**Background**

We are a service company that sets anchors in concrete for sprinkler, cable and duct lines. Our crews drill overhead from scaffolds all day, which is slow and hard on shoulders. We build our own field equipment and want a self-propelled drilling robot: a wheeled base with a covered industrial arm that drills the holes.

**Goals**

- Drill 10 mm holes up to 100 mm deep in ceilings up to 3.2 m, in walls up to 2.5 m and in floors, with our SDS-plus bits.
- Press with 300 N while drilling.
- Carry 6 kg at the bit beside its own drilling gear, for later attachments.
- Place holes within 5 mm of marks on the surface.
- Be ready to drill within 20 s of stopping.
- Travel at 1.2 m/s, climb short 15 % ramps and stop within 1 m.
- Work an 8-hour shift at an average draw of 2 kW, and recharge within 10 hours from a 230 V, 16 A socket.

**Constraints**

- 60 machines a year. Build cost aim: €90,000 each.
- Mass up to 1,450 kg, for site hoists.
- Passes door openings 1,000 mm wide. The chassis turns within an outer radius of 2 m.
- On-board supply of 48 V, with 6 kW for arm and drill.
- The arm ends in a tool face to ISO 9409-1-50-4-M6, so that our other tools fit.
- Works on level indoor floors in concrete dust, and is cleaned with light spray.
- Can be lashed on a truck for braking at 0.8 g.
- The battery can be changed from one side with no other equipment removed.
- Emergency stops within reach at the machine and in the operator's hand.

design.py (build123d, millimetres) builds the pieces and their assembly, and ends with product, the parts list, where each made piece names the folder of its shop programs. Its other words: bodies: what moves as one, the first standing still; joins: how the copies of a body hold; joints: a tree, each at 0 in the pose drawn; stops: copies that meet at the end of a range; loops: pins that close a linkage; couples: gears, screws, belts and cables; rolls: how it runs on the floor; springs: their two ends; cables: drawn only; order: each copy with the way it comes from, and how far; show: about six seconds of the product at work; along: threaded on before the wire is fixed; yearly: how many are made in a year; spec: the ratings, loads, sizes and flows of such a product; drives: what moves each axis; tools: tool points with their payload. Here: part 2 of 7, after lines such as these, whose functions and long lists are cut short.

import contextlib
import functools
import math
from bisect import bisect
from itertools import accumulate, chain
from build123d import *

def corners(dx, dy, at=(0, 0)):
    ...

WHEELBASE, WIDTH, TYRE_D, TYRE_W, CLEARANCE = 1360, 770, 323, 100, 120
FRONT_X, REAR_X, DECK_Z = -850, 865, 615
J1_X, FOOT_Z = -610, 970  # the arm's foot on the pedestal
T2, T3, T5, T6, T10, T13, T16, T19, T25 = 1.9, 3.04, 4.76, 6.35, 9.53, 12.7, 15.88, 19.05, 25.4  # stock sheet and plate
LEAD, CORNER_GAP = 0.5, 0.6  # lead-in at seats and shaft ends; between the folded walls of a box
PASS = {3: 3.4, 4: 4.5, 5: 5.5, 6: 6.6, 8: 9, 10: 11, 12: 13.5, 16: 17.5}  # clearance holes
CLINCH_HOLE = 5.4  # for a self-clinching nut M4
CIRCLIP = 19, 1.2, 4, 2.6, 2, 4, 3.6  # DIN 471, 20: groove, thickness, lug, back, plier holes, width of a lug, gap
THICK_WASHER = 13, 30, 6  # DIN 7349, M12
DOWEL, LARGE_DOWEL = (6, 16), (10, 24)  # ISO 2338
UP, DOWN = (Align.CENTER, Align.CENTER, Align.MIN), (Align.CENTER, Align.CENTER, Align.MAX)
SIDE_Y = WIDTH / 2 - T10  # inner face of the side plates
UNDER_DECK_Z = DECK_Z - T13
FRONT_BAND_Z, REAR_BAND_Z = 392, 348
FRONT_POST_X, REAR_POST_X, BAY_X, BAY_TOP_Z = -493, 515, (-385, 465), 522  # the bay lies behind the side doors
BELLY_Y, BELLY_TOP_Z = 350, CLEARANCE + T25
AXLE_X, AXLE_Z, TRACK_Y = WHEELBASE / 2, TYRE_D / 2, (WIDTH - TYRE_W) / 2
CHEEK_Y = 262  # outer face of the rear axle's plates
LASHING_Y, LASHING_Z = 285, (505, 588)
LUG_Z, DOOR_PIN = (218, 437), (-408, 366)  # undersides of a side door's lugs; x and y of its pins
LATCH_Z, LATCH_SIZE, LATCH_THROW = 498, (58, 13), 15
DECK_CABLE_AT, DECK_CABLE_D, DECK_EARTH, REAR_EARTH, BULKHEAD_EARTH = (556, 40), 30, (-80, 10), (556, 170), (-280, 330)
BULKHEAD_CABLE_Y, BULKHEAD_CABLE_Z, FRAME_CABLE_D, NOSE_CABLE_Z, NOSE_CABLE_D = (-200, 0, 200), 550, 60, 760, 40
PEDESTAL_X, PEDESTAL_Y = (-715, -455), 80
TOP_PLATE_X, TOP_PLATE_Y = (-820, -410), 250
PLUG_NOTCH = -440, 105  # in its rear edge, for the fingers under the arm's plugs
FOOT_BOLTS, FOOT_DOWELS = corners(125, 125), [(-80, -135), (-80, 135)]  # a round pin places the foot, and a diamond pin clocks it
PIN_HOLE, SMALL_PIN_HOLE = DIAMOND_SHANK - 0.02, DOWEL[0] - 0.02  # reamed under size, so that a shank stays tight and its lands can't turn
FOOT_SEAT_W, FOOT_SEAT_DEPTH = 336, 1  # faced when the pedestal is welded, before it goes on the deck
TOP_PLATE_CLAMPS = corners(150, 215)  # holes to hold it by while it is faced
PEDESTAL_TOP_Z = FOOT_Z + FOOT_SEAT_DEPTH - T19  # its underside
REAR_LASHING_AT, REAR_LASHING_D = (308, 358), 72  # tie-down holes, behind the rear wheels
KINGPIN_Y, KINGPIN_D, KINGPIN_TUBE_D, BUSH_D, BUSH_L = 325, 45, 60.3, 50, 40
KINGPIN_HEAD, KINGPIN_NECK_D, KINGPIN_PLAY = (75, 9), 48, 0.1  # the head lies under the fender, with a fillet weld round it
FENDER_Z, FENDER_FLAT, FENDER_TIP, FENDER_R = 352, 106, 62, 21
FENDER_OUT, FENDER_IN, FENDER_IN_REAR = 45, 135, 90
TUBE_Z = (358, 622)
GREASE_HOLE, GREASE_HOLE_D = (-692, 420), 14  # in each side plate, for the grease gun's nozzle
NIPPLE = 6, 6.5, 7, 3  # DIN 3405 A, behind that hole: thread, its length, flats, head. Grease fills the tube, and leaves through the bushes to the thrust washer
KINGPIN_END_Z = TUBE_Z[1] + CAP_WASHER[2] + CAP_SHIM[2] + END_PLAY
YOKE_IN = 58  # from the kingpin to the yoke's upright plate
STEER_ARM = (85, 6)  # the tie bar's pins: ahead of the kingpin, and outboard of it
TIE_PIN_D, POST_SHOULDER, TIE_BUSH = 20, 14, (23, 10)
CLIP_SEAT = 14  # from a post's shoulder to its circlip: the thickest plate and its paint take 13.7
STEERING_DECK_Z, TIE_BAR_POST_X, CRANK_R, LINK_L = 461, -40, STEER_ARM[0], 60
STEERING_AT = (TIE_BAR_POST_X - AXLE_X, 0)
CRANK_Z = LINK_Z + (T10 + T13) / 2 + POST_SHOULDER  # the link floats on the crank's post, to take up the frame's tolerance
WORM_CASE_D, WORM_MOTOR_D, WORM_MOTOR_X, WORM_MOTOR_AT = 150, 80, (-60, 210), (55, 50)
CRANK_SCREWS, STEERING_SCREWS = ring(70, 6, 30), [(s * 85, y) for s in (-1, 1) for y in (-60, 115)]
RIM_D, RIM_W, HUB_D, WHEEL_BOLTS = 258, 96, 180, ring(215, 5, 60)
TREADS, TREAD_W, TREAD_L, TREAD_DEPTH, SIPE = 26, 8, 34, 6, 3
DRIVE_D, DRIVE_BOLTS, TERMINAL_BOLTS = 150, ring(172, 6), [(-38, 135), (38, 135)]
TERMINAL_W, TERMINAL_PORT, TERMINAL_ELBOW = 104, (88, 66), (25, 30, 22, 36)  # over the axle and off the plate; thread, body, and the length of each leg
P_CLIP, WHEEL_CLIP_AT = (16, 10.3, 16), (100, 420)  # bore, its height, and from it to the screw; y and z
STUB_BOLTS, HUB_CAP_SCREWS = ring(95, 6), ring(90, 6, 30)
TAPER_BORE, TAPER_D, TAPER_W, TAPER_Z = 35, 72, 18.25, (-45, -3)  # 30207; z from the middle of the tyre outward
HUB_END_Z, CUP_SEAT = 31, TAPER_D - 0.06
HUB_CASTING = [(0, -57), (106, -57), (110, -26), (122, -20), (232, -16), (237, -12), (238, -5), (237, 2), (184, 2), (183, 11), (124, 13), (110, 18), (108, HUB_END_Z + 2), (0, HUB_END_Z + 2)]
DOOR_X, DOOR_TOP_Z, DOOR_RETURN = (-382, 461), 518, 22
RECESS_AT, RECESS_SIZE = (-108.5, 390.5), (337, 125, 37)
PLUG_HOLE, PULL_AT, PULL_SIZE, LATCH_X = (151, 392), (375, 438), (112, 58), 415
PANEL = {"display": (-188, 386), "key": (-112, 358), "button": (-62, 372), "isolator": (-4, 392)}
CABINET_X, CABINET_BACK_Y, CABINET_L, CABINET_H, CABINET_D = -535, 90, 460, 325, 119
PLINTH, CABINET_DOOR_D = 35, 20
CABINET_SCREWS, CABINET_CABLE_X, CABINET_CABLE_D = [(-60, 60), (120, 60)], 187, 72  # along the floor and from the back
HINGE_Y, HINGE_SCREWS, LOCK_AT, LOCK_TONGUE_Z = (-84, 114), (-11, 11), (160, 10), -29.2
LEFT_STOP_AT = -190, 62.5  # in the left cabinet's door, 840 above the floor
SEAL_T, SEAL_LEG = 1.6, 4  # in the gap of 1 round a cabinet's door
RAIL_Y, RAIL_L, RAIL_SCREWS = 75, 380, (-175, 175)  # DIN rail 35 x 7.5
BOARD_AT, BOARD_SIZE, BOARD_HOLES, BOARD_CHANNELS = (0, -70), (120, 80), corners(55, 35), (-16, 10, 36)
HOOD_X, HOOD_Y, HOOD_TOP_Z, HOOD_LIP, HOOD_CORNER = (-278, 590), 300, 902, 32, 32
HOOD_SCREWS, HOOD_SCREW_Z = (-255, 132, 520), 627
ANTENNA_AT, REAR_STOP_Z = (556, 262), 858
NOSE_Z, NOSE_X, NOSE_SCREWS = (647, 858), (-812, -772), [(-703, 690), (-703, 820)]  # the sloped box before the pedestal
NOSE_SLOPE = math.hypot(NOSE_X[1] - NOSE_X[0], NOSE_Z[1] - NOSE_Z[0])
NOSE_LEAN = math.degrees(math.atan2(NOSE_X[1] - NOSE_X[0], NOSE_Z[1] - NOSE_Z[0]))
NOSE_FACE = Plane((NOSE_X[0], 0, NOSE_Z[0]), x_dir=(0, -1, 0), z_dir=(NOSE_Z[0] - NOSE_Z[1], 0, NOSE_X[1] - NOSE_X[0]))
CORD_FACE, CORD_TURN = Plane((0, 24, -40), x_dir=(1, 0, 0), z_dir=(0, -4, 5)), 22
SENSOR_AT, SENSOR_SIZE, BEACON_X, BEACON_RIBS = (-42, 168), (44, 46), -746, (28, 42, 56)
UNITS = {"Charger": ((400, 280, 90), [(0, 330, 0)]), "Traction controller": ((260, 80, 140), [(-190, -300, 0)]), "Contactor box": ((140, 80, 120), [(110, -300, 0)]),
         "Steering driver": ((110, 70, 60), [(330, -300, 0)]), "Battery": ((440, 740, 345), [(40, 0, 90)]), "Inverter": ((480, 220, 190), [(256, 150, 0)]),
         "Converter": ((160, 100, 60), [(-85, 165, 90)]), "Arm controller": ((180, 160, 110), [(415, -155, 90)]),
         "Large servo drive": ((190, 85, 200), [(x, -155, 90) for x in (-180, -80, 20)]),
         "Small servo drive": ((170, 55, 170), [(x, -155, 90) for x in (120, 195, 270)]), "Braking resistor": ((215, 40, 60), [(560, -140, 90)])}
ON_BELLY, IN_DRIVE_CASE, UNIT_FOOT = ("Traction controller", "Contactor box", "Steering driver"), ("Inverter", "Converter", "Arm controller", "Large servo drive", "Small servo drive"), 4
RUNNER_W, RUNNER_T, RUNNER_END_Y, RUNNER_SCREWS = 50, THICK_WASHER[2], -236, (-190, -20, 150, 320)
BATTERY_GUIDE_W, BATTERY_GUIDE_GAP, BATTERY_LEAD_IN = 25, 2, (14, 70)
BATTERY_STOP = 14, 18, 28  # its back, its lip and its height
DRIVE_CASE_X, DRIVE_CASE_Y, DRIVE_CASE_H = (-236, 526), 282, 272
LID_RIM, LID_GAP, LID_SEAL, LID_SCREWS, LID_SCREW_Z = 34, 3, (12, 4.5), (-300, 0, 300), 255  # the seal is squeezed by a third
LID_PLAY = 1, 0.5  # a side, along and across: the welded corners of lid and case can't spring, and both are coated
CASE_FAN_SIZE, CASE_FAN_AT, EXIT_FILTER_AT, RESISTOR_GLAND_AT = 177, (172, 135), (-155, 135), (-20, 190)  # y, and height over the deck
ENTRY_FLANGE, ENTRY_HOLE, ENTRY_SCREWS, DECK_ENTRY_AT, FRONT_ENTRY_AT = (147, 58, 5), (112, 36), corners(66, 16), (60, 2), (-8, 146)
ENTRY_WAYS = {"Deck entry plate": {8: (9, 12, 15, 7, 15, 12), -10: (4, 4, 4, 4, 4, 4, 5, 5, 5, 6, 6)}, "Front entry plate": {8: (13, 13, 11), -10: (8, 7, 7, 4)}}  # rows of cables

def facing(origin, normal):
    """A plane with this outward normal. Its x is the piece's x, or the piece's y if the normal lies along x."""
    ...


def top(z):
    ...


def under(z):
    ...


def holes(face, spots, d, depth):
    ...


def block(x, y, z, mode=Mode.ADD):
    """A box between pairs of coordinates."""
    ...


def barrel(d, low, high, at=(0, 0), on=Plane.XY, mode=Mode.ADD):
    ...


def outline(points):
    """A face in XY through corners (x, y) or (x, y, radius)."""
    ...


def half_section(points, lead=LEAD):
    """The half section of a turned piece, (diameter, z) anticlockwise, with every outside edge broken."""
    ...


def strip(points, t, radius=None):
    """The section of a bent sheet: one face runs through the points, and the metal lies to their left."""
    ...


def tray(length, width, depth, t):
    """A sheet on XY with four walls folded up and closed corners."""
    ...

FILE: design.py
# ---------------------------------------------------------------- frame
def unit_feet(name):
    length, width, _ = UNITS[name][0]
    return corners(length / 2 + 12, width / 2 - 40) if width > 200 else [(-length / 2 - 12, 0), (length / 2 + 12, 0)]


def unit_spots(names):
    return [tuple((Pos(x, y) * Rot(0, 0, turn) * Pos(*foot)).position)[:2] for name in names for x, y, turn in UNITS[name][1] for foot in unit_feet(name)]


BATTERY_SCREWS, BATTERY_FOOT_Y = [at for at in unit_spots(["Battery"]) if at[1] > 0], UNITS["Battery"][0][0] / 2 + 24


def entry_hole(face, at, wall, screw_hole, play=0.2):
    """The opening and the four screw holes of a cable entry plate."""
    with BuildSketch(face) as opening, Locations(at):
        RectangleRounded(*(side + 2 * play for side in ENTRY_HOLE), 3)
    extrude(opening.sketch, -wall, mode=Mode.SUBTRACT)
    holes(face, [(at[0] + u, at[1] + v) for u, v in ENTRY_SCREWS], screw_hole, wall)


def make_side_plate():
    with BuildPart() as plate:
        extrude(outline([(FRONT_X, DECK_Z), (FRONT_X, FRONT_BAND_Z), (FRONT_POST_X, FRONT_BAND_Z, 70), (FRONT_POST_X, CLEARANCE), (BAY_X[0], CLEARANCE),
                         (BAY_X[0], BAY_TOP_Z, 5), (BAY_X[1], BAY_TOP_Z, 5), (BAY_X[1], CLEARANCE), (REAR_POST_X, CLEARANCE), (REAR_POST_X, REAR_BAND_Z, 95),
                         (REAR_X, REAR_BAND_Z), (REAR_X, DECK_Z)]), T10)
        holes(top(T10), [(-760, FRONT_BAND_Z - 12)], 58, T10)  # clears the tie bar's pin
        holes(top(T10), [GREASE_HOLE], GREASE_HOLE_D, T10)
        holes(top(T10), [(492, 505)], 10, T10)
        for z in LUG_Z:
            block((DOOR_PIN[0] - 19, BAY_X[0]), (z - 1, z + T10 + 1), (0, T10), Mode.SUBTRACT)
    return plate.part


def make_front_plate():
    with BuildPart() as plate:
        block((-SIDE_Y, SIDE_Y), (FRONT_BAND_Z, DECK_Z), (0, T16))
        holes(top(T16), [(s * LASHING_Y, z) for s in (-1, 1) for z in LASHING_Z], 16, T16)
    return plate.part


def make_rear_plate():
    half = [(SIDE_Y, DECK_Z), (SIDE_Y, REAR_BAND_Z), (320, 300, 20), (CHEEK_Y + 12, 300, 15), (CHEEK_Y + 12, CLEARANCE, 10)]
    with BuildPart() as plate:
        extrude(outline(half + [(-p[0], *p[1:]) for p in half[::-1]]), T16)
        holes(top(T16), [(s * REAR_LASHING_AT[0], REAR_LASHING_AT[1]) for s in (-1, 1)], REAR_LASHING_D, T16)
    return plate.part


def make_deck():
    with BuildPart() as deck:
        block((FRONT_X + T16, REAR_X - T16), (-SIDE_Y, SIDE_Y), (0, T13))
        holes(top(T13), [(-AXLE_X, s * KINGPIN_Y) for s in (-1, 1)], KINGPIN_TUBE_D + 0.1, T13)
        holes(top(T13), [DECK_CABLE_AT], DECK_CABLE_D, T13)
        entry_hole(top(T13), DECK_ENTRY_AT, T13, 4, 2)
        holes(top(T13), [(CABINET_X + CABINET_CABLE_X, s * (CABINET_BACK_Y + 60)) for s in (-1, 1)], CABINET_CABLE_D, T13)
        holes(top(T13), [(CABINET_X - s * x, s * (CABINET_BACK_Y + z)) for s in (-1, 1) for x, z in CABINET_SCREWS], 6, T13)
        holes(top(T13), [*unit_spots((*IN_DRIVE_CASE, "Braking resistor")), DECK_EARTH, REAR_EARTH], 6, T13)
        holes(top(T13), [(J1_X, 0)], FRAME_CABLE_D, T13)  # into the pedestal
        for s in (-1, 1):
            block((DOOR_PIN[0] - 10, DOOR_PIN[0] + 10), (s * (DOOR_PIN[1] - 10), s * SIDE_Y), (0, T13), Mode.SUBTRACT)  # for a door's upper pin and its driver
    return deck.part


def make_deck_rib():
    """Carries the pedestal out to the side plates. Its arch stands over the steering drive"""
    low = STEERING_DECK_Z + T13
    half = [(SIDE_Y, UNDER_DECK_Z), (SIDE_Y, low), (102, low), (102, 530, 40), (84, 562, 40), (40, 579, 40)]
    with BuildPart() as rib:
        extrude(outline(half + [(-p[0], *p[1:]) for p in half[::-1]]), T13)
    return rib.part


def make_bulkhead():
    with BuildPart() as wall:
        block((-SIDE_Y, SIDE_Y), (CLEARANCE, UNDER_DECK_Z), (0, T13))
        holes(top(T13), [(y, BULKHEAD_CABLE_Z) for y in BULKHEAD_CABLE_Y], FRAME_CABLE_D, T13)
        holes(top(T13), [BULKHEAD_EARTH, *unit_spots(["Charger"])], 6, T13)
        holes(top(T13), [(s * (WHEEL_CLIP_AT[0] + P_CLIP[2]), WHEEL_CLIP_AT[1]) for s in (-1, 1)], 5, T13)
        for s in (-1, 1):
            for z in LUG_Z:
                block((s * (DOOR_PIN[1] - 26), s * SIDE_Y), (z - 2, z + T10 + 2), (0, T13), Mode.SUBTRACT)
            block((s * (SIDE_Y - 14), s * SIDE_Y), (LATCH_Z - 11, LATCH_Z + 11), (0, T13), Mode.SUBTRACT)  # takes the latch's bolt
    return wall.part


def make_belly_plate():
    with BuildPart() as plate:
        block(BAY_X, (-BELLY_Y, BELLY_Y), (0, T25))
        holes(top(T25), BATTERY_SCREWS, 10, T25)
        holes(top(T25), [*unit_spots(ON_BELLY), *((x, y) for x, _ in BATTERY_SCREWS for y in RUNNER_SCREWS)], 6, T25)
    return plate.part


def make_battery_runner():
    """A steel washer lies in it where the battery's foot is screwed down."""
    with BuildPart() as runner:
        extrude(outline([(-RUNNER_W / 2, RUNNER_END_Y, 3), (RUNNER_W / 2, RUNNER_END_Y, 3), (RUNNER_W / 2, BELLY_Y, 10), (-RUNNER_W / 2, BELLY_Y, 10)]), RUNNER_T)
        holes(top(RUNNER_T), [(0, BATTERY_SCREWS[0][1])], THICK_WASHER[1] + 0.6, RUNNER_T)
        with Locations(*((0, y, RUNNER_T) for y in RUNNER_SCREWS)):
            CounterSinkHole(PASS[6] / 2, 2.24 * 6 / 2 + LEAD, counter_sink_angle=90)
    return runner.part


def make_battery_guide():
    """The battery passes along x = 0."""
    (wide, long), end = BATTERY_LEAD_IN, BELLY_Y - 10
    with BuildPart() as guide:
        extrude(outline([(0, -BATTERY_FOOT_Y), (BATTERY_GUIDE_W, -BATTERY_FOOT_Y), (BATTERY_GUIDE_W, end), (wide, end), (0, end - long, 50)]), T19)
    return guide.part


def make_battery_stop():
    """Stands on edge; x = 0 is the face that the battery's foot meets, under a lip with a lead-in."""
    (back, lip, high), foot = BATTERY_STOP, RUNNER_T + UNIT_FOOT
    with BuildPart() as stop:
        extrude(outline([(-back, 0), (0, 0), (0, foot + 0.3), (lip, foot + 2), (lip, high, 4), (-back, high, 4)]), T13)
    return stop.part


def make_steering_deck():
    with BuildPart() as plate:
        block((FRONT_X + T16, FRONT_POST_X + T10), (-SIDE_Y, SIDE_Y), (0, T13))
        holes(top(T13), [(-AXLE_X, s * KINGPIN_Y) for s in (-1, 1)], KINGPIN_TUBE_D + 0.1, T13)
        with Locations(STEERING_AT):
            barrel(WORM_CASE_D + 2, 0, T13, mode=Mode.SUBTRACT)
            block((WORM_MOTOR_X[0] - 2, WORM_MOTOR_X[1] + 2), [WORM_MOTOR_AT[0] + s * (WORM_MOTOR_D / 2 + 2) for s in (-1, 1)], (0, T13), Mode.SUBTRACT)
            holes(top(T13), STEERING_SCREWS, 10, T13)
    return plate.part


def make_arch_return():
    with BuildPart() as plate:
        block((0, 50), (CLEARANCE, STEERING_DECK_Z), (0, T10))
    return plate.part


def make_axle_cheek():
    with BuildPart() as plate:
        extrude(outline([(BAY_X[1] + T13, UNDER_DECK_Z), (BAY_X[1] + T13, CLEARANCE), (520, 80, 20), (770, 80, 20), (REAR_X - T16, 150), (REAR_X - T16, UNDER_DECK_Z)]), T16)
        holes(top(T16), [(AXLE_X, AXLE_Z)], 50.6, T16)
        holes(top(T16), [(AXLE_X + x, AXLE_Z + z) for x, z in STUB_BOLTS], PASS[10], T16)
        holes(top(T16), [(AXLE_X - 15, 450)], 170, T16)
    return plate.part


def make_hinge_lug():
    with BuildPart() as lug:
        extrude(outline([(-18, -16, 4), (BAY_X[0] - T13 - DOOR_PIN[0], -16), (BAY_X[0] - T13 - DOOR_PIN[0], SIDE_Y - DOOR_PIN[1]), (-18, SIDE_Y - DOOR_PIN[1])]), T13)
        holes(top(T13), [(0, 0)], 8, T13)
    return lug.part


NIPPLE_SEAT = facing((KINGPIN_TUBE_D / 2, 0, GREASE_HOLE[1] - TUBE_Z[0]), (1, 0, 0))


def make_kingpin_tube():
    length = TUBE_Z[1] - TUBE_Z[0]
    with BuildPart() as tube:
        revolve(half_section([(BUSH_D, 0), (KINGPIN_TUBE_D, 0), (KINGPIN_TUBE_D, length), (BUSH_D, length), (BUSH_D, length - BUSH_L), (47.6, length - BUSH_L),
                              (47.6, BUSH_L), (BUSH_D, BUSH_L)]), Axis.Z)
        holes(NIPPLE_SEAT, [(0, 0)], NIPPLE[0], KINGPIN_TUBE_D / 2)
    return tube.part


def make_grease_nipple():
    """Its thread points down from z = 0, and its cup takes a pointed nozzle."""
    screwed, long, flats, high = NIPPLE
    with BuildPart() as nipple:
        with BuildSketch():
            RegularPolygon(flats / 2, 6, major_radius=False)
        extrude(amount=high)
        barrel(screwed, -long, 0)
        with Locations((0, 0, high)):
            CounterSinkHole(1, 2.5, counter_sink_angle=90)
    return nipple.part


def make_pedestal_side():
    with BuildPart() as wall:
        block(PEDESTAL_X, (DECK_Z, PEDESTAL_TOP_Z), (0, T13))
        holes(top(T13), NOSE_SCREWS, 5, T13)
    return wall.part


def make_pedestal_end():
    with BuildPart() as wall:
        block((T13 - PEDESTAL_Y, PEDESTAL_Y - T13), (DECK_Z, PEDESTAL_TOP_Z), (0, T13))
        holes(top(T13), [(0, NOSE_CABLE_Z)], NOSE_CABLE_D, T13)
    return wall.part


def make_pedestal_top():
    half = [(*PLUG_NOTCH, 10), (TOP_PLATE_X[1], PLUG_NOTCH[1], 10), (TOP_PLATE_X[1], TOP_PLATE_Y, 10), (TOP_PLATE_X[0], TOP_PLATE_Y, 10)]
    with BuildPart() as plate:
        extrude(outline(half + [(p[0], -p[1], p[2]) for p in half[::-1]]), T19)
        block(TOP_PLATE_X, (-FOOT_SEAT_W / 2, FOOT_SEAT_W / 2), (T19 - FOOT_SEAT_DEPTH, T19), Mode.SUBTRACT)
        holes(top(T19), [(J1_X + x, y) for x, y in FOOT_BOLTS], 16, T19)
        for (x, y), d in zip(FOOT_DOWELS, (LARGE_DOWEL[0], PIN_HOLE)):
            holes(top(T19), [(J1_X + x, y)], d, T19)
        holes(top(T19), [(J1_X, 0)], 70, T19)
        holes(top(T19), [(J1_X + x, y) for x, y in TOP_PLATE_CLAMPS], 8, T19)
    return plate.part


def make_hood_rail():
    with BuildPart() as rail:
        block((HOOD_X[0] + 8, HOOD_X[1] - 30), (DECK_Z, DECK_Z + 25), (0, T10))
        holes(top(T10), [(x, HOOD_SCREW_Z) for x in HOOD_SCREWS], 6, T10)
    return rail.part


def make_lashing_saddle():
    span = LASHING_Z[1] - LASHING_Z[0]
    with BuildPart() as saddle:
        with BuildSketch():
            SlotCenterToCenter(span, 44, rotation=90)
        extrude(amount=9)
        barrel(33, -22, 22, (0, 8.5), Plane.YZ)
        split(bisect_by=Plane.XY)
        barrel(16.2, -22, 22, (0, 8.5), Plane.YZ, Mode.SUBTRACT)
        block((-22, 22), (-8.1, 8.1), (0, 8.5), Mode.SUBTRACT)
        holes(top(9), [(0, -span / 2), (0, span / 2)], PASS[16], 9)
    return saddle.part


def make_lashing_ring():
    with BuildPart() as link:
        with BuildLine(top(8.5)) as path:
            FilletPolyline((0, 0), (44, 0), (44, -48), radius=18)
            ThreePointArc((44, -48), (0, -92), (-44, -48))
            FilletPolyline((-44, -48), (-44, 0), (0, 0), radius=18)
        with BuildSketch(Plane.YZ), Locations((0, 8.5)):
            Circle(8)
        sweep(path=path.wire())
    return link.part


# ---------------------------------------------------------------- steering
def make_fender(side):
    """The yoke's top plate; side is 1 where outboard is +y."""
    tip = FENDER_FLAT + FENDER_TIP * math.sqrt(0.5), -FENDER_TIP * math.sqrt(0.5)
    with BuildPart() as fender:
        section = strip([tip, (FENDER_FLAT, 0), (-FENDER_FLAT, 0), (-tip[0], tip[1])], T13, FENDER_R)
        extrude(Plane.XZ.offset(-side * FENDER_OUT) * section, FENDER_OUT + FENDER_IN, dir=(0, -side, 0))
        block((60, 200), (-side * FENDER_IN_REAR, -side * FENDER_IN), (-80, 0), Mode.SUBTRACT)  # clears the arch at full lock
        holes(top(0), [(0, 0)], KINGPIN_NECK_D + 0.2, T13)
    return fender.part


def make_yoke_plate():
    high = FENDER_Z - T13 - AXLE_Z
    with BuildPart() as plate:
        extrude(outline([(-90, high), (-118, high - 28), (-118, -52, 20), (-60, -112, 20), (60, -112, 20), (118, -52, 20), (118, high - 28), (90, high)]), T16)
        holes(top(T16), [(0, 0)], DRIVE_D + 0.6, T16)
        holes(top(T16), DRIVE_BOLTS, PASS[12], T16)
        holes(top(T16), TERMINAL_BOLTS, 6, T16)
    return plate.part


def make_motor_guard(side):
    """Stands on the yoke plate's inner face, ahead of the motor; z = 0 is the axle."""
    with BuildPart() as guard:
        extrude(Plane.XZ * strip([(-114, 130), (-114, -38), (-70, -88)], T6, 8), 145, dir=(0, -side, 0))
        extrude(Plane.YZ * outline([(-side * 88, 131), (-side * 88, 95), (-side * 145, -20), (-side * 160, -20), (-side * 160, 131)]), 200, both=True, mode=Mode.SUBTRACT)
    return guard.part


def make_kingpin():
    length, journal, (head, high) = KINGPIN_END_Z - FENDER_Z, KINGPIN_D - KINGPIN_PLAY, KINGPIN_HEAD
    with BuildPart() as pin:
        revolve(half_section([(0, -T13 - high), (head, -T13 - high), (head, -T13), (KINGPIN_NECK_D, -T13), (KINGPIN_NECK_D, -4), (journal, -1), (journal, length - 4),
                              (journal - 2, length), (0, length)]), Axis.Z)
        holes(top(length), [(0, 0)], 10, 30)
    return pin.part


def make_kingpin_cap():
    with BuildPart() as cap:
        revolve(half_section([(PASS[10], 0), (KINGPIN_TUBE_D, 0), (KINGPIN_TUBE_D, 8), (22.4, 8), (PASS[10], 2.3)]), Axis.Z)
    return cap.part


def make_thrust_washer():
    with BuildPart() as washer:
        revolve(half_section([(KINGPIN_D + 0.3, 0), (KINGPIN_TUBE_D, 0), (KINGPIN_TUBE_D, TUBE_Z[0] - FENDER_Z), (KINGPIN_D + 0.3, TUBE_Z[0] - FENDER_Z)]), Axis.Z)
    return washer.part


def make_tie_post():
    """A pin for an eye, with the groove of its circlip (DIN 471)."""
    pin, (groove, clip) = TIE_PIN_D - 0.06, CIRCLIP[:2]
    low, high = POST_SHOULDER + CLIP_SEAT - 0.05, POST_SHOULDER + CLIP_SEAT + clip + 0.05
    with BuildPart() as post:
        revolve(half_section([(0, 0), (30, 0), (30, POST_SHOULDER), (pin, POST_SHOULDER), (pin, low), (groove, low), (groove, high), (pin, high), (pin, high + 2.5), (0, high + 2.5)]), Axis.Z)
    return post.part


def make_tie_bar():
    """Cranked forward, so that it clears the kingpins at full lock."""
    y = KINGPIN_Y + STEER_ARM[1]
    half = [(-78, y - 62, 30), (-12, y + 24, 18), (24, y + 24, 22), (24, y - 26, 14), (-40, y - 66, 25), (-40, 220, 100), (-15, 60, 100)]
    with BuildPart() as bar:
        extrude(outline(half + [(p[0], -p[1], p[2]) for p in half[::-1]]), T13)
        holes(top(T13), [(0, -y), (0, y)], TIE_BUSH[0], T13)
    return bar.part


def crank_angle(left_turn):
    """From straight ahead to the crank, with the left yoke turned so many degrees to the left; a negative turn is the right yoke's, to the right."""
    (ahead, out), span = STEER_ARM, 2 * (KINGPIN_Y + STEER_ARM[1])
    corner = lambda a, b, opposite: math.degrees(math.acos((a ** 2 + b ** 2 - opposite ** 2) / (2 * a * b)))
    inner = Vector(-AXLE_X, -KINGPIN_Y) + Vector(-ahead, -out).rotate(Axis.Z, abs(left_turn))
    reach, arm = inner - Vector(-AXLE_X, KINGPIN_Y), math.hypot(ahead, out)
    outer = Vector(-AXLE_X, KINGPIN_Y) + reach.normalized().rotate(Axis.Z, -corner(arm, reach.length, span)) * arm
    post = (inner + outer) / 2 + (outer - inner).normalized().rotate(Axis.Z, -90) * TIE_BAR_POST_X - Vector(STEERING_AT)
    return math.copysign(math.degrees(math.atan2(post.Y, -post.X)), left_turn) - corner(CRANK_R, post.length, LINK_L)


def make_steering_gearmotor():
    """Its flange lies under the steering deck, on z = 0."""
    with BuildPart() as case:
        extrude(outline([(-98, -85, 12), (98, -85, 12), (98, 128, 12), (-98, 128, 12)]), 12, dir=(0, 0, -1))
        revolve(half_section([(0, 0), (WORM_CASE_D, 0), (WORM_CASE_D, 90), (110, 96), (64, 96), (64, 112), (0, 112)], 2), Axis.Z)
        barrel(WORM_MOTOR_D, *WORM_MOTOR_X, WORM_MOTOR_AT, Plane.YZ)
        holes(under(-12), [(0, 0)], 60.1, 72.1)
        holes(top(0), STEERING_SCREWS, PASS[10], 12)
    return case.part


def make_steering_output():
    face = CRANK_Z + T13 - STEERING_DECK_Z
    with BuildPart() as output:
        revolve(half_section([(0, face - 6), (40, face - 6), (40, face), (100, face), (100, -12.1), (60, -12.1), (60, 60), (0, 60)]), Axis.Z)
        holes(under(face), CRANK_SCREWS, 10, 16)
    return output.part


def make_steering_crank():
    with BuildPart() as crank:
        extrude(outline([(0, -50), (CRANK_R + 20, -18, 16), (CRANK_R + 20, 18, 16), (0, 50)]), T13)
        barrel(100, 0, T13)
        holes(top(T13), [(0, 0)], 40.6, T13)
        holes(top(T13), CRANK_SCREWS, PASS[10], T13)
    return crank.part


def make_steering_link():
    with BuildPart() as link:
        with BuildSketch(), Locations((LINK_L / 2, 0)):
            SlotCenterToCenter(LINK_L, 44)
        extrude(amount=T10)
        holes(top(T10), [(0, 0), (LINK_L, 0)], TIE_BUSH[0], T10)
    return link.part


# ---------------------------------------------------------------- wheels: z runs outward from the middle of the tyre
def make_rim():
    with BuildPart() as rim:
        barrel(RIM_D, -RIM_W / 2, RIM_W / 2)
        barrel(RIM_D - 2 * T5, -RIM_W / 2, RIM_W / 2, mode=Mode.SUBTRACT)
    return rim.part


def make_wheel_disc():
    with BuildPart() as disc:
        barrel(RIM_D - 2 * T5 - 0.2, 0, T10)
        holes(top(T10), [(0, 0)], HUB_D + 0.4, T10)
        holes(top(T10), WHEEL_BOLTS, PASS[12], T10)
    return disc.part


def make_tyre():
    r, w = TYRE_D / 2, TYRE_W / 2
    with BuildPart() as tyre:
        revolve(Plane.XZ * outline([(RIM_D / 2, -RIM_W / 2), (RIM_D / 2 + 6, -w, 4), (r - 2.5, 2 - w, 10), (r, 0), (r - 2.5, w - 2, 10), (RIM_D / 2 + 6, w, 4), (RIM_D / 2, RIM_W / 2)]), Axis.Z)
        for s in (-1, 1):
            rib = w - TREAD_L  # the notches slant in from the shoulder, and end in the middle rib as sipes
            notch = [(-s * (TREAD_W + 6), s * w), (-s * TREAD_W, s * (rib + 14)), (-s * SIPE, s * rib), (-s * SIPE / 2, s * 2), (s * SIPE / 2, s * 2), (s * SIPE, s * w)]
            groove = Plane.YZ.offset(r - TREAD_DEPTH) * outline(notch)
            extrude([groove.rotate(Axis.Z, 360 * (k + s / 4) / TREADS) for k in range(TREADS)], 2 * TREAD_DEPTH, mode=Mode.SUBTRACT)
    return tyre.part


def make_wheel_drive_case():
    face = KINGPIN_Y - YOKE_IN - TRACK_Y
    with BuildPart() as case:
        revolve(half_section([(0, -262), (104, -262), (112, -254), (112, -214), (140, -210), (140, face - 22), (DRIVE_D - 0.1, face - 22), (DRIVE_D - 0.1, face), (196, face),
                              (196, face + 15), (120, face + 15), (120, 24), (0, 24)], 1), Axis.Z)
        with Locations((0, 0, -207)), PolarLocations(63, 4, 45):
            Cylinder(5, 16)
        holes(under(face), DRIVE_BOLTS, 12, 15)
    return case.part


def make_wheel_drive_hub():
    with BuildPart() as hub:
        revolve(half_section([(120.1, -51), (HUB_D, -51), (HUB_D, -14), (238, -14), (238, 0), (HUB_D, 0), (HUB_D, 32), (HUB_D - 8, 36), (150, 36), (144, 43), (0, 43), (0, 24.2), (120.1, 24.2)], 1), Axis.Z)
        holes(top(0), WHEEL_BOLTS, 12, 14)
    return hub.part


TERMINAL_PORTS = [facing((s * TERMINAL_W / 2, *TERMINAL_PORT), (s, 0, 0)) for s in (-1, 1)]  # the one that isn't used stays blind


def make_terminal_box():
    half = TERMINAL_W / 2
    with BuildPart() as box:
        extrude(outline([(-half, 71), (half, 71), (half, 170, 14), (-half, 170, 14)]), 100)
        block((-half, half), (71, 88), (0, 16), Mode.SUBTRACT)
        holes(top(100), TERMINAL_BOLTS, 12, 90)
        holes(top(10), TERMINAL_BOLTS, PASS[6], 10)
        for port in TERMINAL_PORTS:
            holes(port, [(0, 0)], TERMINAL_ELBOW[0], 12)
    return box.part


def make_elbow_gland():
    """Its thread points down from z = 0, and its mouth, which grips cable and sleeve, along X."""
    screwed, body, high, long = TERMINAL_ELBOW
    with BuildPart() as elbow:
        barrel(screwed, -8, 0)
        with BuildSketch():
            RegularPolygon(body / 2, 6, major_radius=False)
        extrude(amount=5)
        for d, low, mode in ((body - 2, 5, Mode.ADD), (P_CLIP[0], -8, Mode.SUBTRACT)):
            barrel(d, low, high, mode=mode)
            with Locations((0, 0, high)):
                Sphere(d / 2 + 0.5, mode=mode)
            barrel(d, 0, long, (0, high), Plane.YZ, mode)
    return elbow.part


def make_stub_axle():
    face, nut, journal = CHEEK_Y - TRACK_Y, TAPER_Z[1] + TAPER_W, TAPER_BORE - 0.02  # the cones slide on it, so that the nut sets their play
    with BuildPart() as axle:
        revolve(half_section([(0, face - 12), (49.9, face - 12), (49.9, face), (114, face), (114, face + 15), (50, face + 15), (50, TAPER_Z[0]), (journal, TAPER_Z[0]),
                              (journal, nut - 1), (27.5, nut - 1), (27.5, nut + 2), (30, nut + 2), (30, nut + 13), (0, nut + 13)]), Axis.Z)
        holes(under(face), STUB_BOLTS, 10, 15)
    return axle.part


def make_rear_hub():
    low, inner, outer = TAPER_Z[0] - 10, TAPER_Z[0] + TAPER_W, TAPER_Z[1]
    with BuildPart() as hub:
        revolve(half_section(HUB_CASTING, 0), Axis.Z)
        revolve(half_section([(0, low - 5), (140, low - 5), (140, low), (CUP_SEAT + 1, low), (CUP_SEAT, low + LEAD), (CUP_SEAT, inner), (64, inner), (64, outer), (CUP_SEAT, outer),
                              (CUP_SEAT, HUB_END_Z - LEAD), (CUP_SEAT + 1, HUB_END_Z), (140, HUB_END_Z), (140, HUB_END_Z + 5), (0, HUB_END_Z + 5)], 0), Axis.Z, mode=Mode.SUBTRACT)
        revolve(half_section([(HUB_D, 0), (250, 0), (250, 15), (HUB_D, 15)], 0), Axis.Z, mode=Mode.SUBTRACT)
        holes(top(0), WHEEL_BOLTS, 12, 20)
        holes(top(HUB_END_Z), HUB_CAP_SCREWS, 6, 15)
    return hub.part


def make_hub_cap():
    with BuildPart() as cap:
        barrel(HUB_D, 0, T5)
        holes(top(T5), HUB_CAP_SCREWS, PASS[6], T5)
    return cap.part


def make_taper_cone():
    with BuildPart() as cone:
        revolve(half_section([(TAPER_BORE, 0), (52, 0), (66, 2), (58.5, 17), (TAPER_BORE, 17)], 0), Axis.Z)
    return cone.part


def make_taper_cup():
    with BuildPart() as cup:
        revolve(half_section([(65.5, 3.25), (TAPER_D, 3.25), (TAPER_D, TAPER_W), (58, TAPER_W)], 0), Axis.Z)
    return cup.part


def make_lock_nut():
    with BuildPart() as nut:
        revolve(half_section([(30, 0), (45, 0), (45, 10), (30, 10)]), Axis.Z)
        with Locations((0, 0, 5)), PolarLocations(22.5, 4):
            Box(4, 5, 10, mode=Mode.SUBTRACT)
    return nut.part

# ---------------------------------------------------------------- side doors: X along the side, Y up, the outer face on z = 0
def door_sheet(inward):
    """A side door with its returns; inward is the sign of z behind it."""
    start, end, bend, deep = DOOR_X[0] + 32, DOOR_X[1], 2 * T3, inward * DOOR_RETURN
    extrude(Plane.YZ.offset(start) * strip([(CLEARANCE, deep), (CLEARANCE, 0), (DOOR_TOP_Z, 0), (DOOR_TOP_Z, deep)][::inward], T3), end - bend - start, dir=(1, 0, 0))
    extrude(Plane.XZ.offset(-CLEARANCE - bend) * strip([(end - 50, 0), (end, 0), (end, deep)][::inward], T3), LATCH_Z - 22 - CLEARANCE - bend, dir=(0, 1, 0))
    block((DOOR_X[0], start), (CLEARANCE + bend + 3, DOOR_TOP_Z - bend - 3), (0, inward * T3))
    block((DOOR_X[0], start - 4), (CLEARANCE, DOOR_TOP_Z), (0, inward * T3))
    block((end - bend, end), (LATCH_Z - 18, DOOR_TOP_Z - bend - 3), (0, inward * T3))
    for (x, y), (length, high) in ((PULL_AT, PULL_SIZE), ((LATCH_X, LATCH_Z), LATCH_SIZE)):
        extrude(outline([(x + i * length / 2, y + j * high / 2, 0.4 * high) for i, j in ((-1, -1), (1, -1), (1, 1), (-1, 1))]), T3, both=True, mode=Mode.SUBTRACT)


def make_left_door():
    with BuildPart() as door:
        door_sheet(-1)
        with BuildSketch(), Locations(RECESS_AT):
            RectangleRounded(RECESS_SIZE[0] - 2 * T3, RECESS_SIZE[1] - 2 * T3, 2)
        extrude(amount=-T3, mode=Mode.SUBTRACT)
        holes(top(0), [PLUG_HOLE], 76, T3)
    return door.part


def make_right_door():
    with BuildPart() as door:
        door_sheet(1)
    return door.part


def make_control_recess():
    with BuildPart() as pan:
        tray(*RECESS_SIZE, T3)
        spot = {name: (x - RECESS_AT[0], y - RECESS_AT[1]) for name, (x, y) in PANEL.items()}
        holes(top(T3), [spot["key"], spot["button"]], 22.4, T3)  # IEC 60947-5-1
        holes(top(T3), [spot["isolator"], spot["display"]], 52.4, T3)
    return pan.part


def make_cord_bracket():
    """Stands behind the round hole, and leads the charging cord out and down."""
    with BuildPart() as bracket:
        extrude(Plane.YZ * strip([(98, 0), (74, 0), (4, -56)], T3), 24, both=True)
        holes(CORD_FACE, [(0, 0)], 20.4, T3)
    return bracket.part


def make_door_lug():
    x, y = DOOR_X[0] - DOOR_PIN[0], WIDTH / 2 - DOOR_PIN[1]
    with BuildPart() as lug:
        extrude(outline([(0, -y), (x - 1, -y), (x - 1, T3 - y), (x + 36, T3 - y), (x + 36, 13 - y), (4, y - 0.5), (0, 0)]), T10)
        barrel(2 * y, 0, T10)
        holes(top(T10), [(0, 0)], 10.2, T10)
    return lug.part


def make_hinge_screw():
    with BuildPart() as screw:
        revolve(half_section([(0, -13), (8, -13), (8, 0), (10, 0), (10, 16), (16, 16), (16, 23), (0, 23)]), Axis.Z)
        with BuildSketch(top(23)):
            RegularPolygon(2.5, 6, major_radius=False)
        extrude(amount=-4, mode=Mode.SUBTRACT)
    return screw.part


def make_door_buffer():
    """Presses the shut door against its latch"""
    with BuildPart() as buffer:
        barrel(16, 0, 32)
    return buffer.part


def make_door_pull():
    length, high = PULL_SIZE
    with BuildPart() as pull:
        for grow, low, tall in ((12, 0, 2.5), (0, -26, 26)):
            with BuildSketch(top(low)):
                RectangleRounded(length + grow, high + grow, 0.4 * high + grow / 2)
            extrude(amount=tall)
        block((-10, 10), (-high / 2 - 0.5, high / 2 + 0.5), (-T3 - 2, -T3))
        with BuildSketch(top(-24)):
            RectangleRounded(length - 4, high - 4, 0.4 * high - 2)
        extrude(amount=24, mode=Mode.SUBTRACT)
        with BuildSketch():
            RectangleRounded(length - 22, high - 18, 12)
        extrude(amount=2.5, mode=Mode.SUBTRACT)
    return pull.part


def make_latch_case():
    with BuildPart() as case:
        with BuildSketch():
            RectangleRounded(*LATCH_SIZE, 0.4 * LATCH_SIZE[1])
        extrude(amount=-T3)
        block((-20, 0), (-LATCH_SIZE[1] / 2 - 0.4, LATCH_SIZE[1] / 2 + 0.4), (0, 1))
        block((-34, 36), (-12, 12), (-21, -T3))
        block((-32, 36), (-8.05, 8.05), (-18.05, -9.65), Mode.SUBTRACT)
        block((-8 - LATCH_THROW, 4), (-5, 5), (-10, 1), Mode.SUBTRACT)
    return case.part


def make_latch_bolt():
    with BuildPart() as bolt:
        extrude(Plane.XZ * outline([(-16, -18), (54, -18), (60, -12), (60, -9.7), (-16, -9.7)]), 8, both=True)
        block((-8, 4), (-3.8, 3.8), (-10, 0))
    return bolt.part


def make_stop_button():
    with BuildPart() as button:
        revolve(Plane.XZ * outline([(0, 0), (15, 0), (15, 9), (10, 9), (10, 17), (20, 19), (20, 27, 4), (0, 31)]), Axis.Z)
        barrel(22, -48, 0)
    return button.part


def make_key_switch():
    with BuildPart() as switch:
        revolve(half_section([(0, 0), (40, 0), (40, 10), (30, 14), (0, 14)], 1), Axis.Z)
        block((-1.5, 1.5), (-12, 12), (14, 34))
        barrel(22, -48, 0)
    return switch.part


def make_push_button():
    with BuildPart() as button:
        revolve(half_section([(0, 0), (30, 0), (30, 12), (24, 12), (24, 24), (0, 26)], 1), Axis.Z)
        barrel(22, -44, 0)
    return button.part


def make_isolator():
    with BuildPart() as switch:
        revolve(half_section([(0, 0), (78, 0), (78, 6), (60, 12), (0, 12)], 1), Axis.Z)
        block((-6, 6), (-30, 30), (12, 26))
        barrel(52, -46, 0)
    return switch.part


def make_display():
    with BuildPart() as display:
        with BuildSketch():
            RectangleRounded(76, 62, 5)
        extrude(amount=14)
        block((-27, 27), (-21, 21), (12.5, 14), Mode.SUBTRACT)
        barrel(52, -36, 0)
    return display.part


def make_charging_cord():
    """The gland in the bracket and the cord's stiff end."""
    with BuildPart() as cord:
        revolve(half_section([(0, -12), (20, -12), (20, 0), (27, 0), (25, 20), (14, 24), (14, 72), (0, 72)], 0), Axis.Z)
    return cord.part


def make_plug_grip():
    with BuildPart() as grip:
        revolve(half_section([(0, 72), (24, 72), (33, 80), (33, 98), (0, 98)], 0), Axis.Z)
    return grip.part


def make_charging_plug():
    """IEC 60309, 16 A, 2P + E."""
    with BuildPart() as plug:
        revolve(half_section([(0, 98), (34, 98), (40, 128), (48, 140), (48, 160), (52, 160), (52, 168), (43.5, 168), (43.5, 204), (38, 204), (38, 172), (0, 172)], 0), Axis.Z)
        with Locations((0, 0, 172)), PolarLocations(8.5, 3):
            Cylinder(2.7, 28, align=UP)
    return plug.part


# ---------------------------------------------------------------- cabinets: the back on z = 0, Y up
def make_cabinet():
    x, y, bend = CABINET_L / 2, CABINET_H / 2, 2 * T2
    with BuildPart() as cabinet:
        tray(CABINET_L, CABINET_H, CABINET_D, T2)
        extrude(Plane.YZ * strip([(PLINTH - 1 - y, CABINET_D + bend), (-y, CABINET_D + bend), (-y, CABINET_D - 5)], T2), x - bend, both=True)
        floor = facing((0, -y, 0), (0, -1, 0))
        holes(floor, CABINET_SCREWS, PASS[6], T2)
        holes(floor, [(s * CABINET_CABLE_X, 60) for s in (-1, 1)], CABINET_CABLE_D, T2)
        holes(facing((-x, 0, 0), (-1, 0, 0)), [(h + k, 9.5 - CABINET_D) for h in HINGE_Y for k in HINGE_SCREWS], CLINCH_HOLE, T2)
        holes(top(T2), [(k, RAIL_Y) for k in RAIL_SCREWS], CLINCH_HOLE, T2)
        holes(top(T2), [(BOARD_AT[0] + a, BOARD_AT[1] + b) for a, b in BOARD_HOLES], 4.2, T2)
    return cabinet.part


def make_lock_keeper():
    with BuildPart() as keeper:
        extrude(outline([(0, -25), (0, 25), (-18, 18, 4), (-18, -18, 4)]), T5)
    return keeper.part


def make_cabinet_door(left=False):
    """Its face lies on z = 0 and its middle at the origin; it is fitted turned over about X."""
    with BuildPart() as door:
        tray(CABINET_L, CABINET_H - PLINTH, CABINET_DOOR_D, T2)
        holes(facing((-CABINET_L / 2, 0, 0), (-1, 0, 0)), [(PLINTH / 2 - h - k, 8.5 - CABINET_DOOR_D) for h in HINGE_Y for k in HINGE_SCREWS], CLINCH_HOLE, T2)
        holes(top(T2), [(x, PLINTH / 2 - y) for x, y in ((LOCK_AT, LEFT_STOP_AT) if left else (LOCK_AT,))], 22.4, T2)
    return door.part


def make_cabinet_seal():
    """Lies round the rim of the door, and presses on the cabinet's rim and on its plinth; z as in the door."""
    x, y, z = CABINET_L / 2, (CABINET_H - PLINTH) / 2, CABINET_DOOR_D
    with BuildPart() as seal:
        block((-x, x), (-y, y + SEAL_T), (z - SEAL_LEG, z + SEAL_T))
        block((-x, x), (-y, y), (z - SEAL_LEG, z), Mode.SUBTRACT)
        block((T2 - x, x - T2), (T2 - y, y - T2), (z - SEAL_LEG, z))
        block((T2 + 2 - x, x - T2 - 2), (T2 + 2 - y, y - T2 - 2), (z - SEAL_LEG, z + SEAL_T), Mode.SUBTRACT)
    return seal.part


def make_hinge_leaf(way):
    """The pin lies along Y, 5.5 above the face. way -1: the leaf with the outer knuckles and the pin; 1: the other."""
    with BuildPart() as leaf:
        block((way * 5.4, way * 19), (-20, 20), (0, 4))
        for low, high in ((-20, -8.1), (8.1, 20)) if way < 0 else ((-8, 8),):
            barrel(10, low, high, (0, 5.5), Plane.XZ)
            block((0, way * 6), (low, high), (0.6, 4))
        barrel(5 if way < 0 else 5.1, -10, 10, (0, 5.5), Plane.XZ, Mode.ADD if way < 0 else Mode.SUBTRACT)
        holes(top(4), [(way * 9 + (way - 1) / 2, k) for k in HINGE_SCREWS], PASS[4], 4)
    return leaf.part


def make_lock_body():
    with BuildPart() as lock:
        with BuildSketch():
            SlotOverall(90, 28, rotation=90)
        extrude(amount=5)
        chamfer(lock.edges().group_by(Axis.Z)[-1], 1.5)
        barrel(22, -26, 0)
        Hole(7.05, 60)
    return lock.part


def make_lock_spindle():
    with BuildPart() as spindle:
        barrel(14, LOCK_TONGUE_Z, 5.1)
        barrel(18, 5.1, 8)
        barrel(18, LOCK_TONGUE_Z, -26.1)
        block((-6, 6), (-26, 34), (5.1, 8))  # the handle, which its key sets free
        barrel(11, 8, 9.5, (0, -16))
        block((-0.8, 0.8), (-20, -12), (6, 9.5), Mode.SUBTRACT)
        block((-4, 4), (-4, 4), (LOCK_TONGUE_Z - 2.5, LOCK_TONGUE_Z))
        holes(under(LOCK_TONGUE_Z - 2.5), [(0, 0)], 5, 10)
    return spindle.part


def make_lock_tongue():
    with BuildPart() as tongue:
        extrude(outline([(-11, -10, 8), (62, -7, 5), (62, 7, 5), (-11, 10, 8)]), -3)
        Box(8.1, 8.1, 8, mode=Mode.SUBTRACT)
    return tongue.part


def make_din_rail():
    """EN 60715, 35 x 7.5."""
    with BuildPart() as rail:
        extrude(Plane.YZ * outline([(-13.5, 0), (13.5, 0), (13.5, 6.5), (17.5, 6.5), (17.5, 7.5), (12.5, 7.5), (12.5, 1), (-12.5, 1), (-12.5, 7.5), (-17.5, 7.5), (-17.5, 6.5), (-13.5, 6.5)]), RAIL_L / 2, both=True)
        holes(top(1), [(k, 0) for k in RAIL_SCREWS], PASS[4], 1)
    return rail.part


def make_rail_unit(width, depth):
    with BuildPart() as unit:
        block((-width / 2, width / 2), (-50, 50), (4, depth))
        block((-width / 2, width / 2), (-17.5, 17.5), (6.5, 7.5), Mode.SUBTRACT)
        block((-width / 2, width / 2), (-17, 17), (4, 6.5), Mode.SUBTRACT)
        for s in (-1, 1):  # the arms of its catches
            block((-width / 2, width / 2), (s * 19, s * 21), (4, 24), Mode.SUBTRACT)
            block((-width / 2, width / 2), (s * 15.5, s * 17.5), (7.5, 24), Mode.SUBTRACT)
        block((4 - width / 2, width / 2 - 4), (-58, -50), (40, 56))
    return unit.part


def make_standoff():
    with BuildPart() as post:
        barrel(4.2, 0, 10)
        Hole(1.5, 20)
    return post.part


def make_brake_board():
    with BuildPart() as board:
        with BuildSketch():
            RectangleRounded(*BOARD_SIZE, 2)
        extrude(amount=1.6)
        holes(top(1.6), BOARD_HOLES, 3.2, 1.6)
    return board.part


# ---------------------------------------------------------------- hood and front box
def make_hood():
    """Its top lies on z = 0. Open in front below the lip, with both front corners cut off."""
    low, bend, cut = DECK_Z - HOOD_TOP_Z, 2 * T2, HOOD_CORNER
    front, rear = HOOD_X
    with BuildPart() as hood:
        extrude(Plane.YZ.offset(front + cut) * strip([(HOOD_Y, low), (HOOD_Y, 0), (-HOOD_Y, 0), (-HOOD_Y, low)], T2), rear - bend - front - cut, dir=(1, 0, 0))
        extrude(Plane.XZ * strip([(rear, low + 30), (rear, 0), (rear - 40, 0)], T2), HOOD_Y - bend, both=True)
        extrude(Plane.XZ * strip([(front + cut + 5, 0), (front, 0), (front, -HOOD_LIP)], T2), HOOD_Y - cut, both=True)
        block((rear - T2, rear), (T2 + CORNER_GAP - HOOD_Y, HOOD_Y - T2 - CORNER_GAP), (low + 30, -bend - T2))
        for s in (-1, 1):
            wall = Plane.XZ.offset(-s * (HOOD_Y - T2 / 2))
            extrude(wall * outline([(front, low), (rear, low), (rear, -bend - T2), (front + cut - bend - T2, -bend - T2), (front, -cut)]), T2 / 2, both=True)
            extrude(Plane.YZ.offset(front) * outline([(s * (HOOD_Y - cut), -bend - T2), (s * (HOOD_Y - cut + bend + T2), -bend - T2), (s * (HOOD_Y - T2 - CORNER_GAP), T2 + CORNER_GAP - cut),
                                                      (s * (HOOD_Y - T2 - CORNER_GAP), -HOOD_LIP), (s * (HOOD_Y - cut), -HOOD_LIP)]), T2)
            extrude(outline([(front + bend + T2, s * (HOOD_Y - cut)), (front + bend + T2, s * (HOOD_Y - cut + bend + T2)), (front + cut - bend - T2, s * (HOOD_Y - bend - T2)),
                             (front + cut, s * (HOOD_Y - bend - T2)), (front + cut, s * (HOOD_Y - cut))]), -T2)
        holes(facing((0, -HOOD_Y, 0), (0, -1, 0)), [(x, HOOD_SCREW_Z - HOOD_TOP_Z) for x in HOOD_SCREWS], PASS[6], 2 * HOOD_Y)
        with BuildSketch(Plane.YZ.offset(rear)), Locations((0, low / 2)), GridLocations(130, 22, 4, 6):  # vents
            SlotOverall(100, 8)
        extrude(amount=-T2, mode=Mode.SUBTRACT)
        holes(Plane.YZ.offset(rear), [(0, REAR_STOP_Z - HOOD_TOP_Z)], 22.4, T2)
        holes(top(0), [ANTENNA_AT], 20.4, T2)
    return hood.part


def make_hood_corner():
    """Its tab lies under the hood's top, and its point closes the corner."""
    slope, half, shoulder = Plane.XY.rotated((math.degrees(math.atan(math.sqrt(2))), 0, 0)), HOOD_CORNER / 2, 6
    with BuildPart() as corner:
        extrude(Plane.YZ * strip([(14, 0), (0, 0), tuple(slope.from_local_coords((0, -shoulder, 0)))[1:]], T2), half, both=True)
        extrude(slope * outline([(-half, -shoulder), (0, -shoulder - half * math.sqrt(3)), (half, -shoulder)]), -T2)
    return corner.part


def make_front_box():
    """Its sloped face lies on z = 0, X across and Y up the slope."""
    half, bend, slope = PEDESTAL_Y + T2, 2 * T2, math.radians(NOSE_LEAN)
    to_face = lambda x, z: tuple(NOSE_FACE.to_local_coords(Vector(x, 0, z)))[1:]
    with BuildPart() as box:
        extrude(Plane.XZ * strip([(half, -20), (half, 0), (-half, 0), (-half, -20)], T2), NOSE_SLOPE - bend, dir=(0, 1, 0))
        extrude(Plane.YZ * strip([to_face(PEDESTAL_X[0] - 1, NOSE_Z[1]), (NOSE_SLOPE, 0), (NOSE_SLOPE - 30, 0)], T2), half - bend, both=True)
        for s in (-1, 1):
            extrude(Plane.YZ.offset(s * (half - T2 / 2)) * outline([(0, -bend - T2), (NOSE_SLOPE - (bend + T2) * math.tan(slope), -bend - T2), to_face(PEDESTAL_X[0] + 24, NOSE_Z[1]),
                                                                  to_face(PEDESTAL_X[0] + 24, NOSE_Z[0]), (0, -20)]), T2 / 2, both=True)
        holes(Plane.YZ.offset(half), [to_face(*spot) for spot in NOSE_SCREWS], PASS[5], 2 * half)
        block((-SENSOR_AT[0] - SENSOR_SIZE[0] / 2, -SENSOR_AT[0] + SENSOR_SIZE[0] / 2), (SENSOR_AT[1] - SENSOR_SIZE[1] / 2, SENSOR_AT[1] + SENSOR_SIZE[1] / 2), (-T2, 0), Mode.SUBTRACT)
        holes(Plane(NOSE_FACE.location.inverse() * Pos(BEACON_X, 0, NOSE_Z[1])), [(0, 0)], 22.4, T2)
    return box.part


def make_range_sensor():
    w, h = SENSOR_SIZE[0] / 2, SENSOR_SIZE[1] / 2
    with BuildPart() as sensor:
        block((-w, w), (-h, h), (-36, 0))
        block((-w - 2, w + 2), (-h - 2, h + 2), (0, 1.5))
        block((-w - 0.5, w + 0.5), (-10, 10), (-T2 - 3, -T2))
        for s in (-1, 1):
            block((s * (w - 3), s * (w - 1.5)), (-h, h), (-36, -0.5), Mode.SUBTRACT)
        block((6 - w, w - 6), (6 - h, h - 6), (0.5, 1.5), Mode.SUBTRACT)
    return sensor.part


def make_beacon():
    with BuildPart() as beacon:
        revolve(Plane.XZ * outline([(0, -14), (11, -14), (11, 0), (28, 0), (28, 20), (26, 20), (24, 74, 14), (0, 76)]), Axis.Z)
        for z in BEACON_RIBS:
            revolve(half_section([(0, z), (56, z), (56, z + 3), (0, z + 3)]), Axis.Z)
    return beacon.part


def make_antenna():
    with BuildPart() as antenna:
        revolve(Plane.XZ * outline([(0, -12), (10, -12), (10, 0), (28, 0), (26, 22, 10), (0, 22)]), Axis.Z)
    return antenna.part


DRIVE_CASE_L, DRIVE_CASE_MID = DRIVE_CASE_X[1] - DRIVE_CASE_X[0], sum(DRIVE_CASE_X) / 2
LID_SIZE = DRIVE_CASE_L + 2 * (LID_PLAY[0] + T2), 2 * (DRIVE_CASE_Y + LID_PLAY[1] + T2)


def drive_case_wall(s, at):
    """On the front wall (s = -1) or the rear one, looking out."""
    return facing((s * DRIVE_CASE_L / 2, *at), (s, 0, 0))


def make_drive_case():
    """Its floor lies on z = 0, about the origin. Its corners are welded shut."""
    on_floor = lambda spots: [(x - DRIVE_CASE_MID, y) for x, y in spots]
    with BuildPart() as case:
        tray(DRIVE_CASE_L, 2 * DRIVE_CASE_Y, DRIVE_CASE_H, T2)
        holes(top(T2), on_floor([*unit_spots(IN_DRIVE_CASE), DECK_EARTH]), PASS[6], T2)
        entry_hole(top(T2), *on_floor([DECK_ENTRY_AT]), T2, PASS[4])
        entry_hole(drive_case_wall(-1, FRONT_ENTRY_AT), (0, 0), T2, CLINCH_HOLE)
        for s, at in ((-1, CASE_FAN_AT), (1, EXIT_FILTER_AT)):
            with BuildSketch(drive_case_wall(s, at)):
                RectangleRounded(CASE_FAN_SIZE, CASE_FAN_SIZE, 4)
            extrude(amount=-T2, mode=Mode.SUBTRACT)
        holes(drive_case_wall(1, RESISTOR_GLAND_AT), [(0, 0)], 20.4, T2)
        edge_holes([(x, LID_SCREW_Z) for x in LID_SCREWS], CLINCH_HOLE, T2, DRIVE_CASE_Y)
    return case.part


def make_drive_case_lid():
    """Its top lies on z = 0; it is fitted turned over. Its corners are welded shut."""
    with BuildPart() as lid:
        tray(*LID_SIZE, LID_RIM, T2)
        edge_holes([(x, DRIVE_CASE_H + LID_GAP + T2 - LID_SCREW_Z) for x in LID_SCREWS], PASS[4], T2, LID_SIZE[1] / 2)
    return lid.part


def make_lid_seal():
    """Lies in the lid, and presses on the case's rim; z as in the lid."""
    (wide, thick), (x, y) = LID_SEAL, (side / 2 - T2 for side in LID_SIZE)
    with BuildPart() as seal:
        block((-x, x), (-y, y), (T2, T2 + thick))
        chamfer(seal.edges().group_by(Axis.Z)[0], 0.6 * T2)
        block((wide - x, x - wide), (wide - y, y - wide), (T2, T2 + thick), Mode.SUBTRACT)
    return seal.part


def entry_ways(name):
    """Where each cable pierces an entry plate, and its diameter."""
    return [((k - (len(row) - 1) / 2) * (ENTRY_HOLE[0] - 8) / len(row), v, d) for v, row in ENTRY_WAYS[name].items() for k, d in enumerate(row)]


def make_entry_plate(name):
    """Its flange lies on z = 0. Its membrane closes round each cable, and is whole elsewhere."""
    length, wide, thick = ENTRY_FLANGE
    with BuildPart() as plate:
        for size, radius, amount in (((length, wide), 6, thick), (ENTRY_HOLE, 3, -thick)):
            with BuildSketch():
                RectangleRounded(*size, radius)
            extrude(amount=amount)
        holes(top(thick), ENTRY_SCREWS, PASS[4], thick)
        for u, v, d in entry_ways(name):
            holes(top(thick), [(u, v)], d, 2 * thick)
    return plate.part


def unit_plugs(name):
    """Where the sockets stand on top of a unit."""
    length, width, high = UNITS[name][0]
    return [(k * (length / 2 - 22), 0, high + 12) for k in (-1, -1 / 3, 1 / 3, 1)]


def make_unit(name):
    """A bought unit in its case, with feet, cooling ribs and four keyed sockets."""
    length, width, high = UNITS[name][0]
    with BuildPart() as unit:
        with BuildSketch():
            RectangleRounded(length, width, 5)
        extrude(amount=high)
        block((-length / 2 - 24, length / 2 + 24), (8 - width / 2, width / 2 - 8), (0, UNIT_FOOT))
        with Locations((0, 0, high / 2)), GridLocations(length / 7, width, 6, 2):
            Box(length / 14, 6, 0.7 * high, mode=Mode.SUBTRACT)
        for x, y, z in unit_plugs(name):
            barrel(18, high, z, (x, y))
        if name == "Battery":  # grips at both ends of each side
            with Locations((0, 0, 0.92 * high)), GridLocations(length, 0.6 * width, 2, 2):
                Box(60, 120, 30, mode=Mode.SUBTRACT)
        holes(top(UNIT_FOOT), unit_feet(name), PASS[10 if name == "Battery" else 6], UNIT_FOOT)
    return unit.part


# ---------------------------------------------------------------- lofted bodies of the castings
def link_section(x, y0, y1, z0, z1, n, mid, slope, side):
    """The outline across X at x: y0 to y1 wide at height mid, z0 to z1 high. n: 2 an ellipse, 3 full, 6 nearly square; (above, below) if they differ. Both halves lean in from mid by slope, the draft."""
    y, half, edges = (y0 + y1) / 2, (y1 - y0) / 2, []
    for high, power in zip((z1 - mid, z0 - mid), n if isinstance(n, tuple) else (n, n)):
        if abs(high) < 1e-6:
            edges.append(Edge.make_line((x, y1, mid), (x, y0, mid)))
            continue
        lean = min(slope * abs(high), 0.6 * half)
        turns = [k * math.pi / 400 for k in range(401)]
        rise = [abs(math.sin(t)) ** (2 / power) if 0 < k < 400 else 0 for k, t in enumerate(turns)]
        fine = [Vector(x, y + (half - lean * r) * math.copysign(abs(math.cos(t)) ** (2 / power), math.cos(t)), mid + high * r) for t, r in zip(turns, rise)]
        run = [0, *accumulate((b - a).length for a, b in zip(fine, fine[1:]))]
        spots = [(bisect(run, s := run[-1] * k / 12) - 1, s) for k in range(1, 12)]
        points = [fine[0], *(fine[i] + (fine[i + 1] - fine[i]) * ((s - run[i]) / (run[i + 1] - run[i])) for i, s in spots), fine[-1]]
        ways = [Vector(0, -lean, way * high).normalized() * (run[-1] / 12) for way in (1, -1)]
        edges.append(Edge.make_spline(points, ways, parameters=list(range(13)), scale=False))
    return Wire([edges[side < 0], Edge.make_line((x, y0, mid), (x, y1, mid))] if side else edges)


def rounded(s, depth, how):
    """Rows that close the end s over depth: a "dome", a barrel about "y" or "z" (which narrows at its tip, for draft), or "flat" with an edge of that radius."""
    x, y0, y1, z0, z1, n, mid = s
    y, out = (y0 + y1) / 2, []
    for f in (0.12, 0.2, 0.3, 0.4, 0.5, 0.6, 0.7, 0.8, 0.87, 0.93, 0.97, 0.99, 1):
        fy, fz = {"dome": (f, f), "y": (1, f), "z": (f, 1 - (1 - f) ** 4 * 1.3), "flat": (1, 1)}[how]
        edge = abs(depth) * (1 - f) * (how == "flat")
        out.append((x + depth * (1 - math.sqrt(1 - f * f)), y + (y0 - y) * fy + edge, y + (y1 - y) * fy - edge, mid + (z0 - mid) * fz + edge, mid + (z1 - mid) * fz - edge, n, mid))
    return out


def even(rows):
    """Rows at even steps, on curves that pass through the given ones and never overshoot them: a loft through uneven sections bulges."""
    flat = [(*r[:5], *(r[5] if isinstance(r[5], tuple) else (r[5], r[5])), r[6]) for r in rows]
    steps = [math.hypot(b[0] - a[0], max(abs(v - u) for u, v in zip(a[1:5], b[1:5]))) for a, b in zip(flat, flat[1:])]
    rates = [[(v - u) / h for u, v in zip(a, b)] for a, b, h in zip(flat, flat[1:], steps)]
    slopes = [rates[0], *([2 * p * q / (p + q) if p * q > 0 else 0 for p, q in zip(a, b)] for a, b in zip(rates, rates[1:])), rates[-1]]
    out, count = [], min(max(round(sum(steps) / 15), 20), 40)
    for i in range(count):
        s, k = i * sum(steps) / (count - 1), 0
        while k < len(steps) - 1 and s > steps[k]:
            s, k = s - steps[k], k + 1
        t, h = s / steps[k], steps[k]
        r = [(1 + 2 * t) * (1 - t) ** 2 * a + t * (1 - t) ** 2 * h * p + t * t * (3 - 2 * t) * b + t * t * (t - 1) * h * q for a, b, p, q in zip(flat[k], flat[k + 1], slopes[k], slopes[k + 1])]
        out.append((*r[:5], (r[5], r[6]), r[7]))
    return out
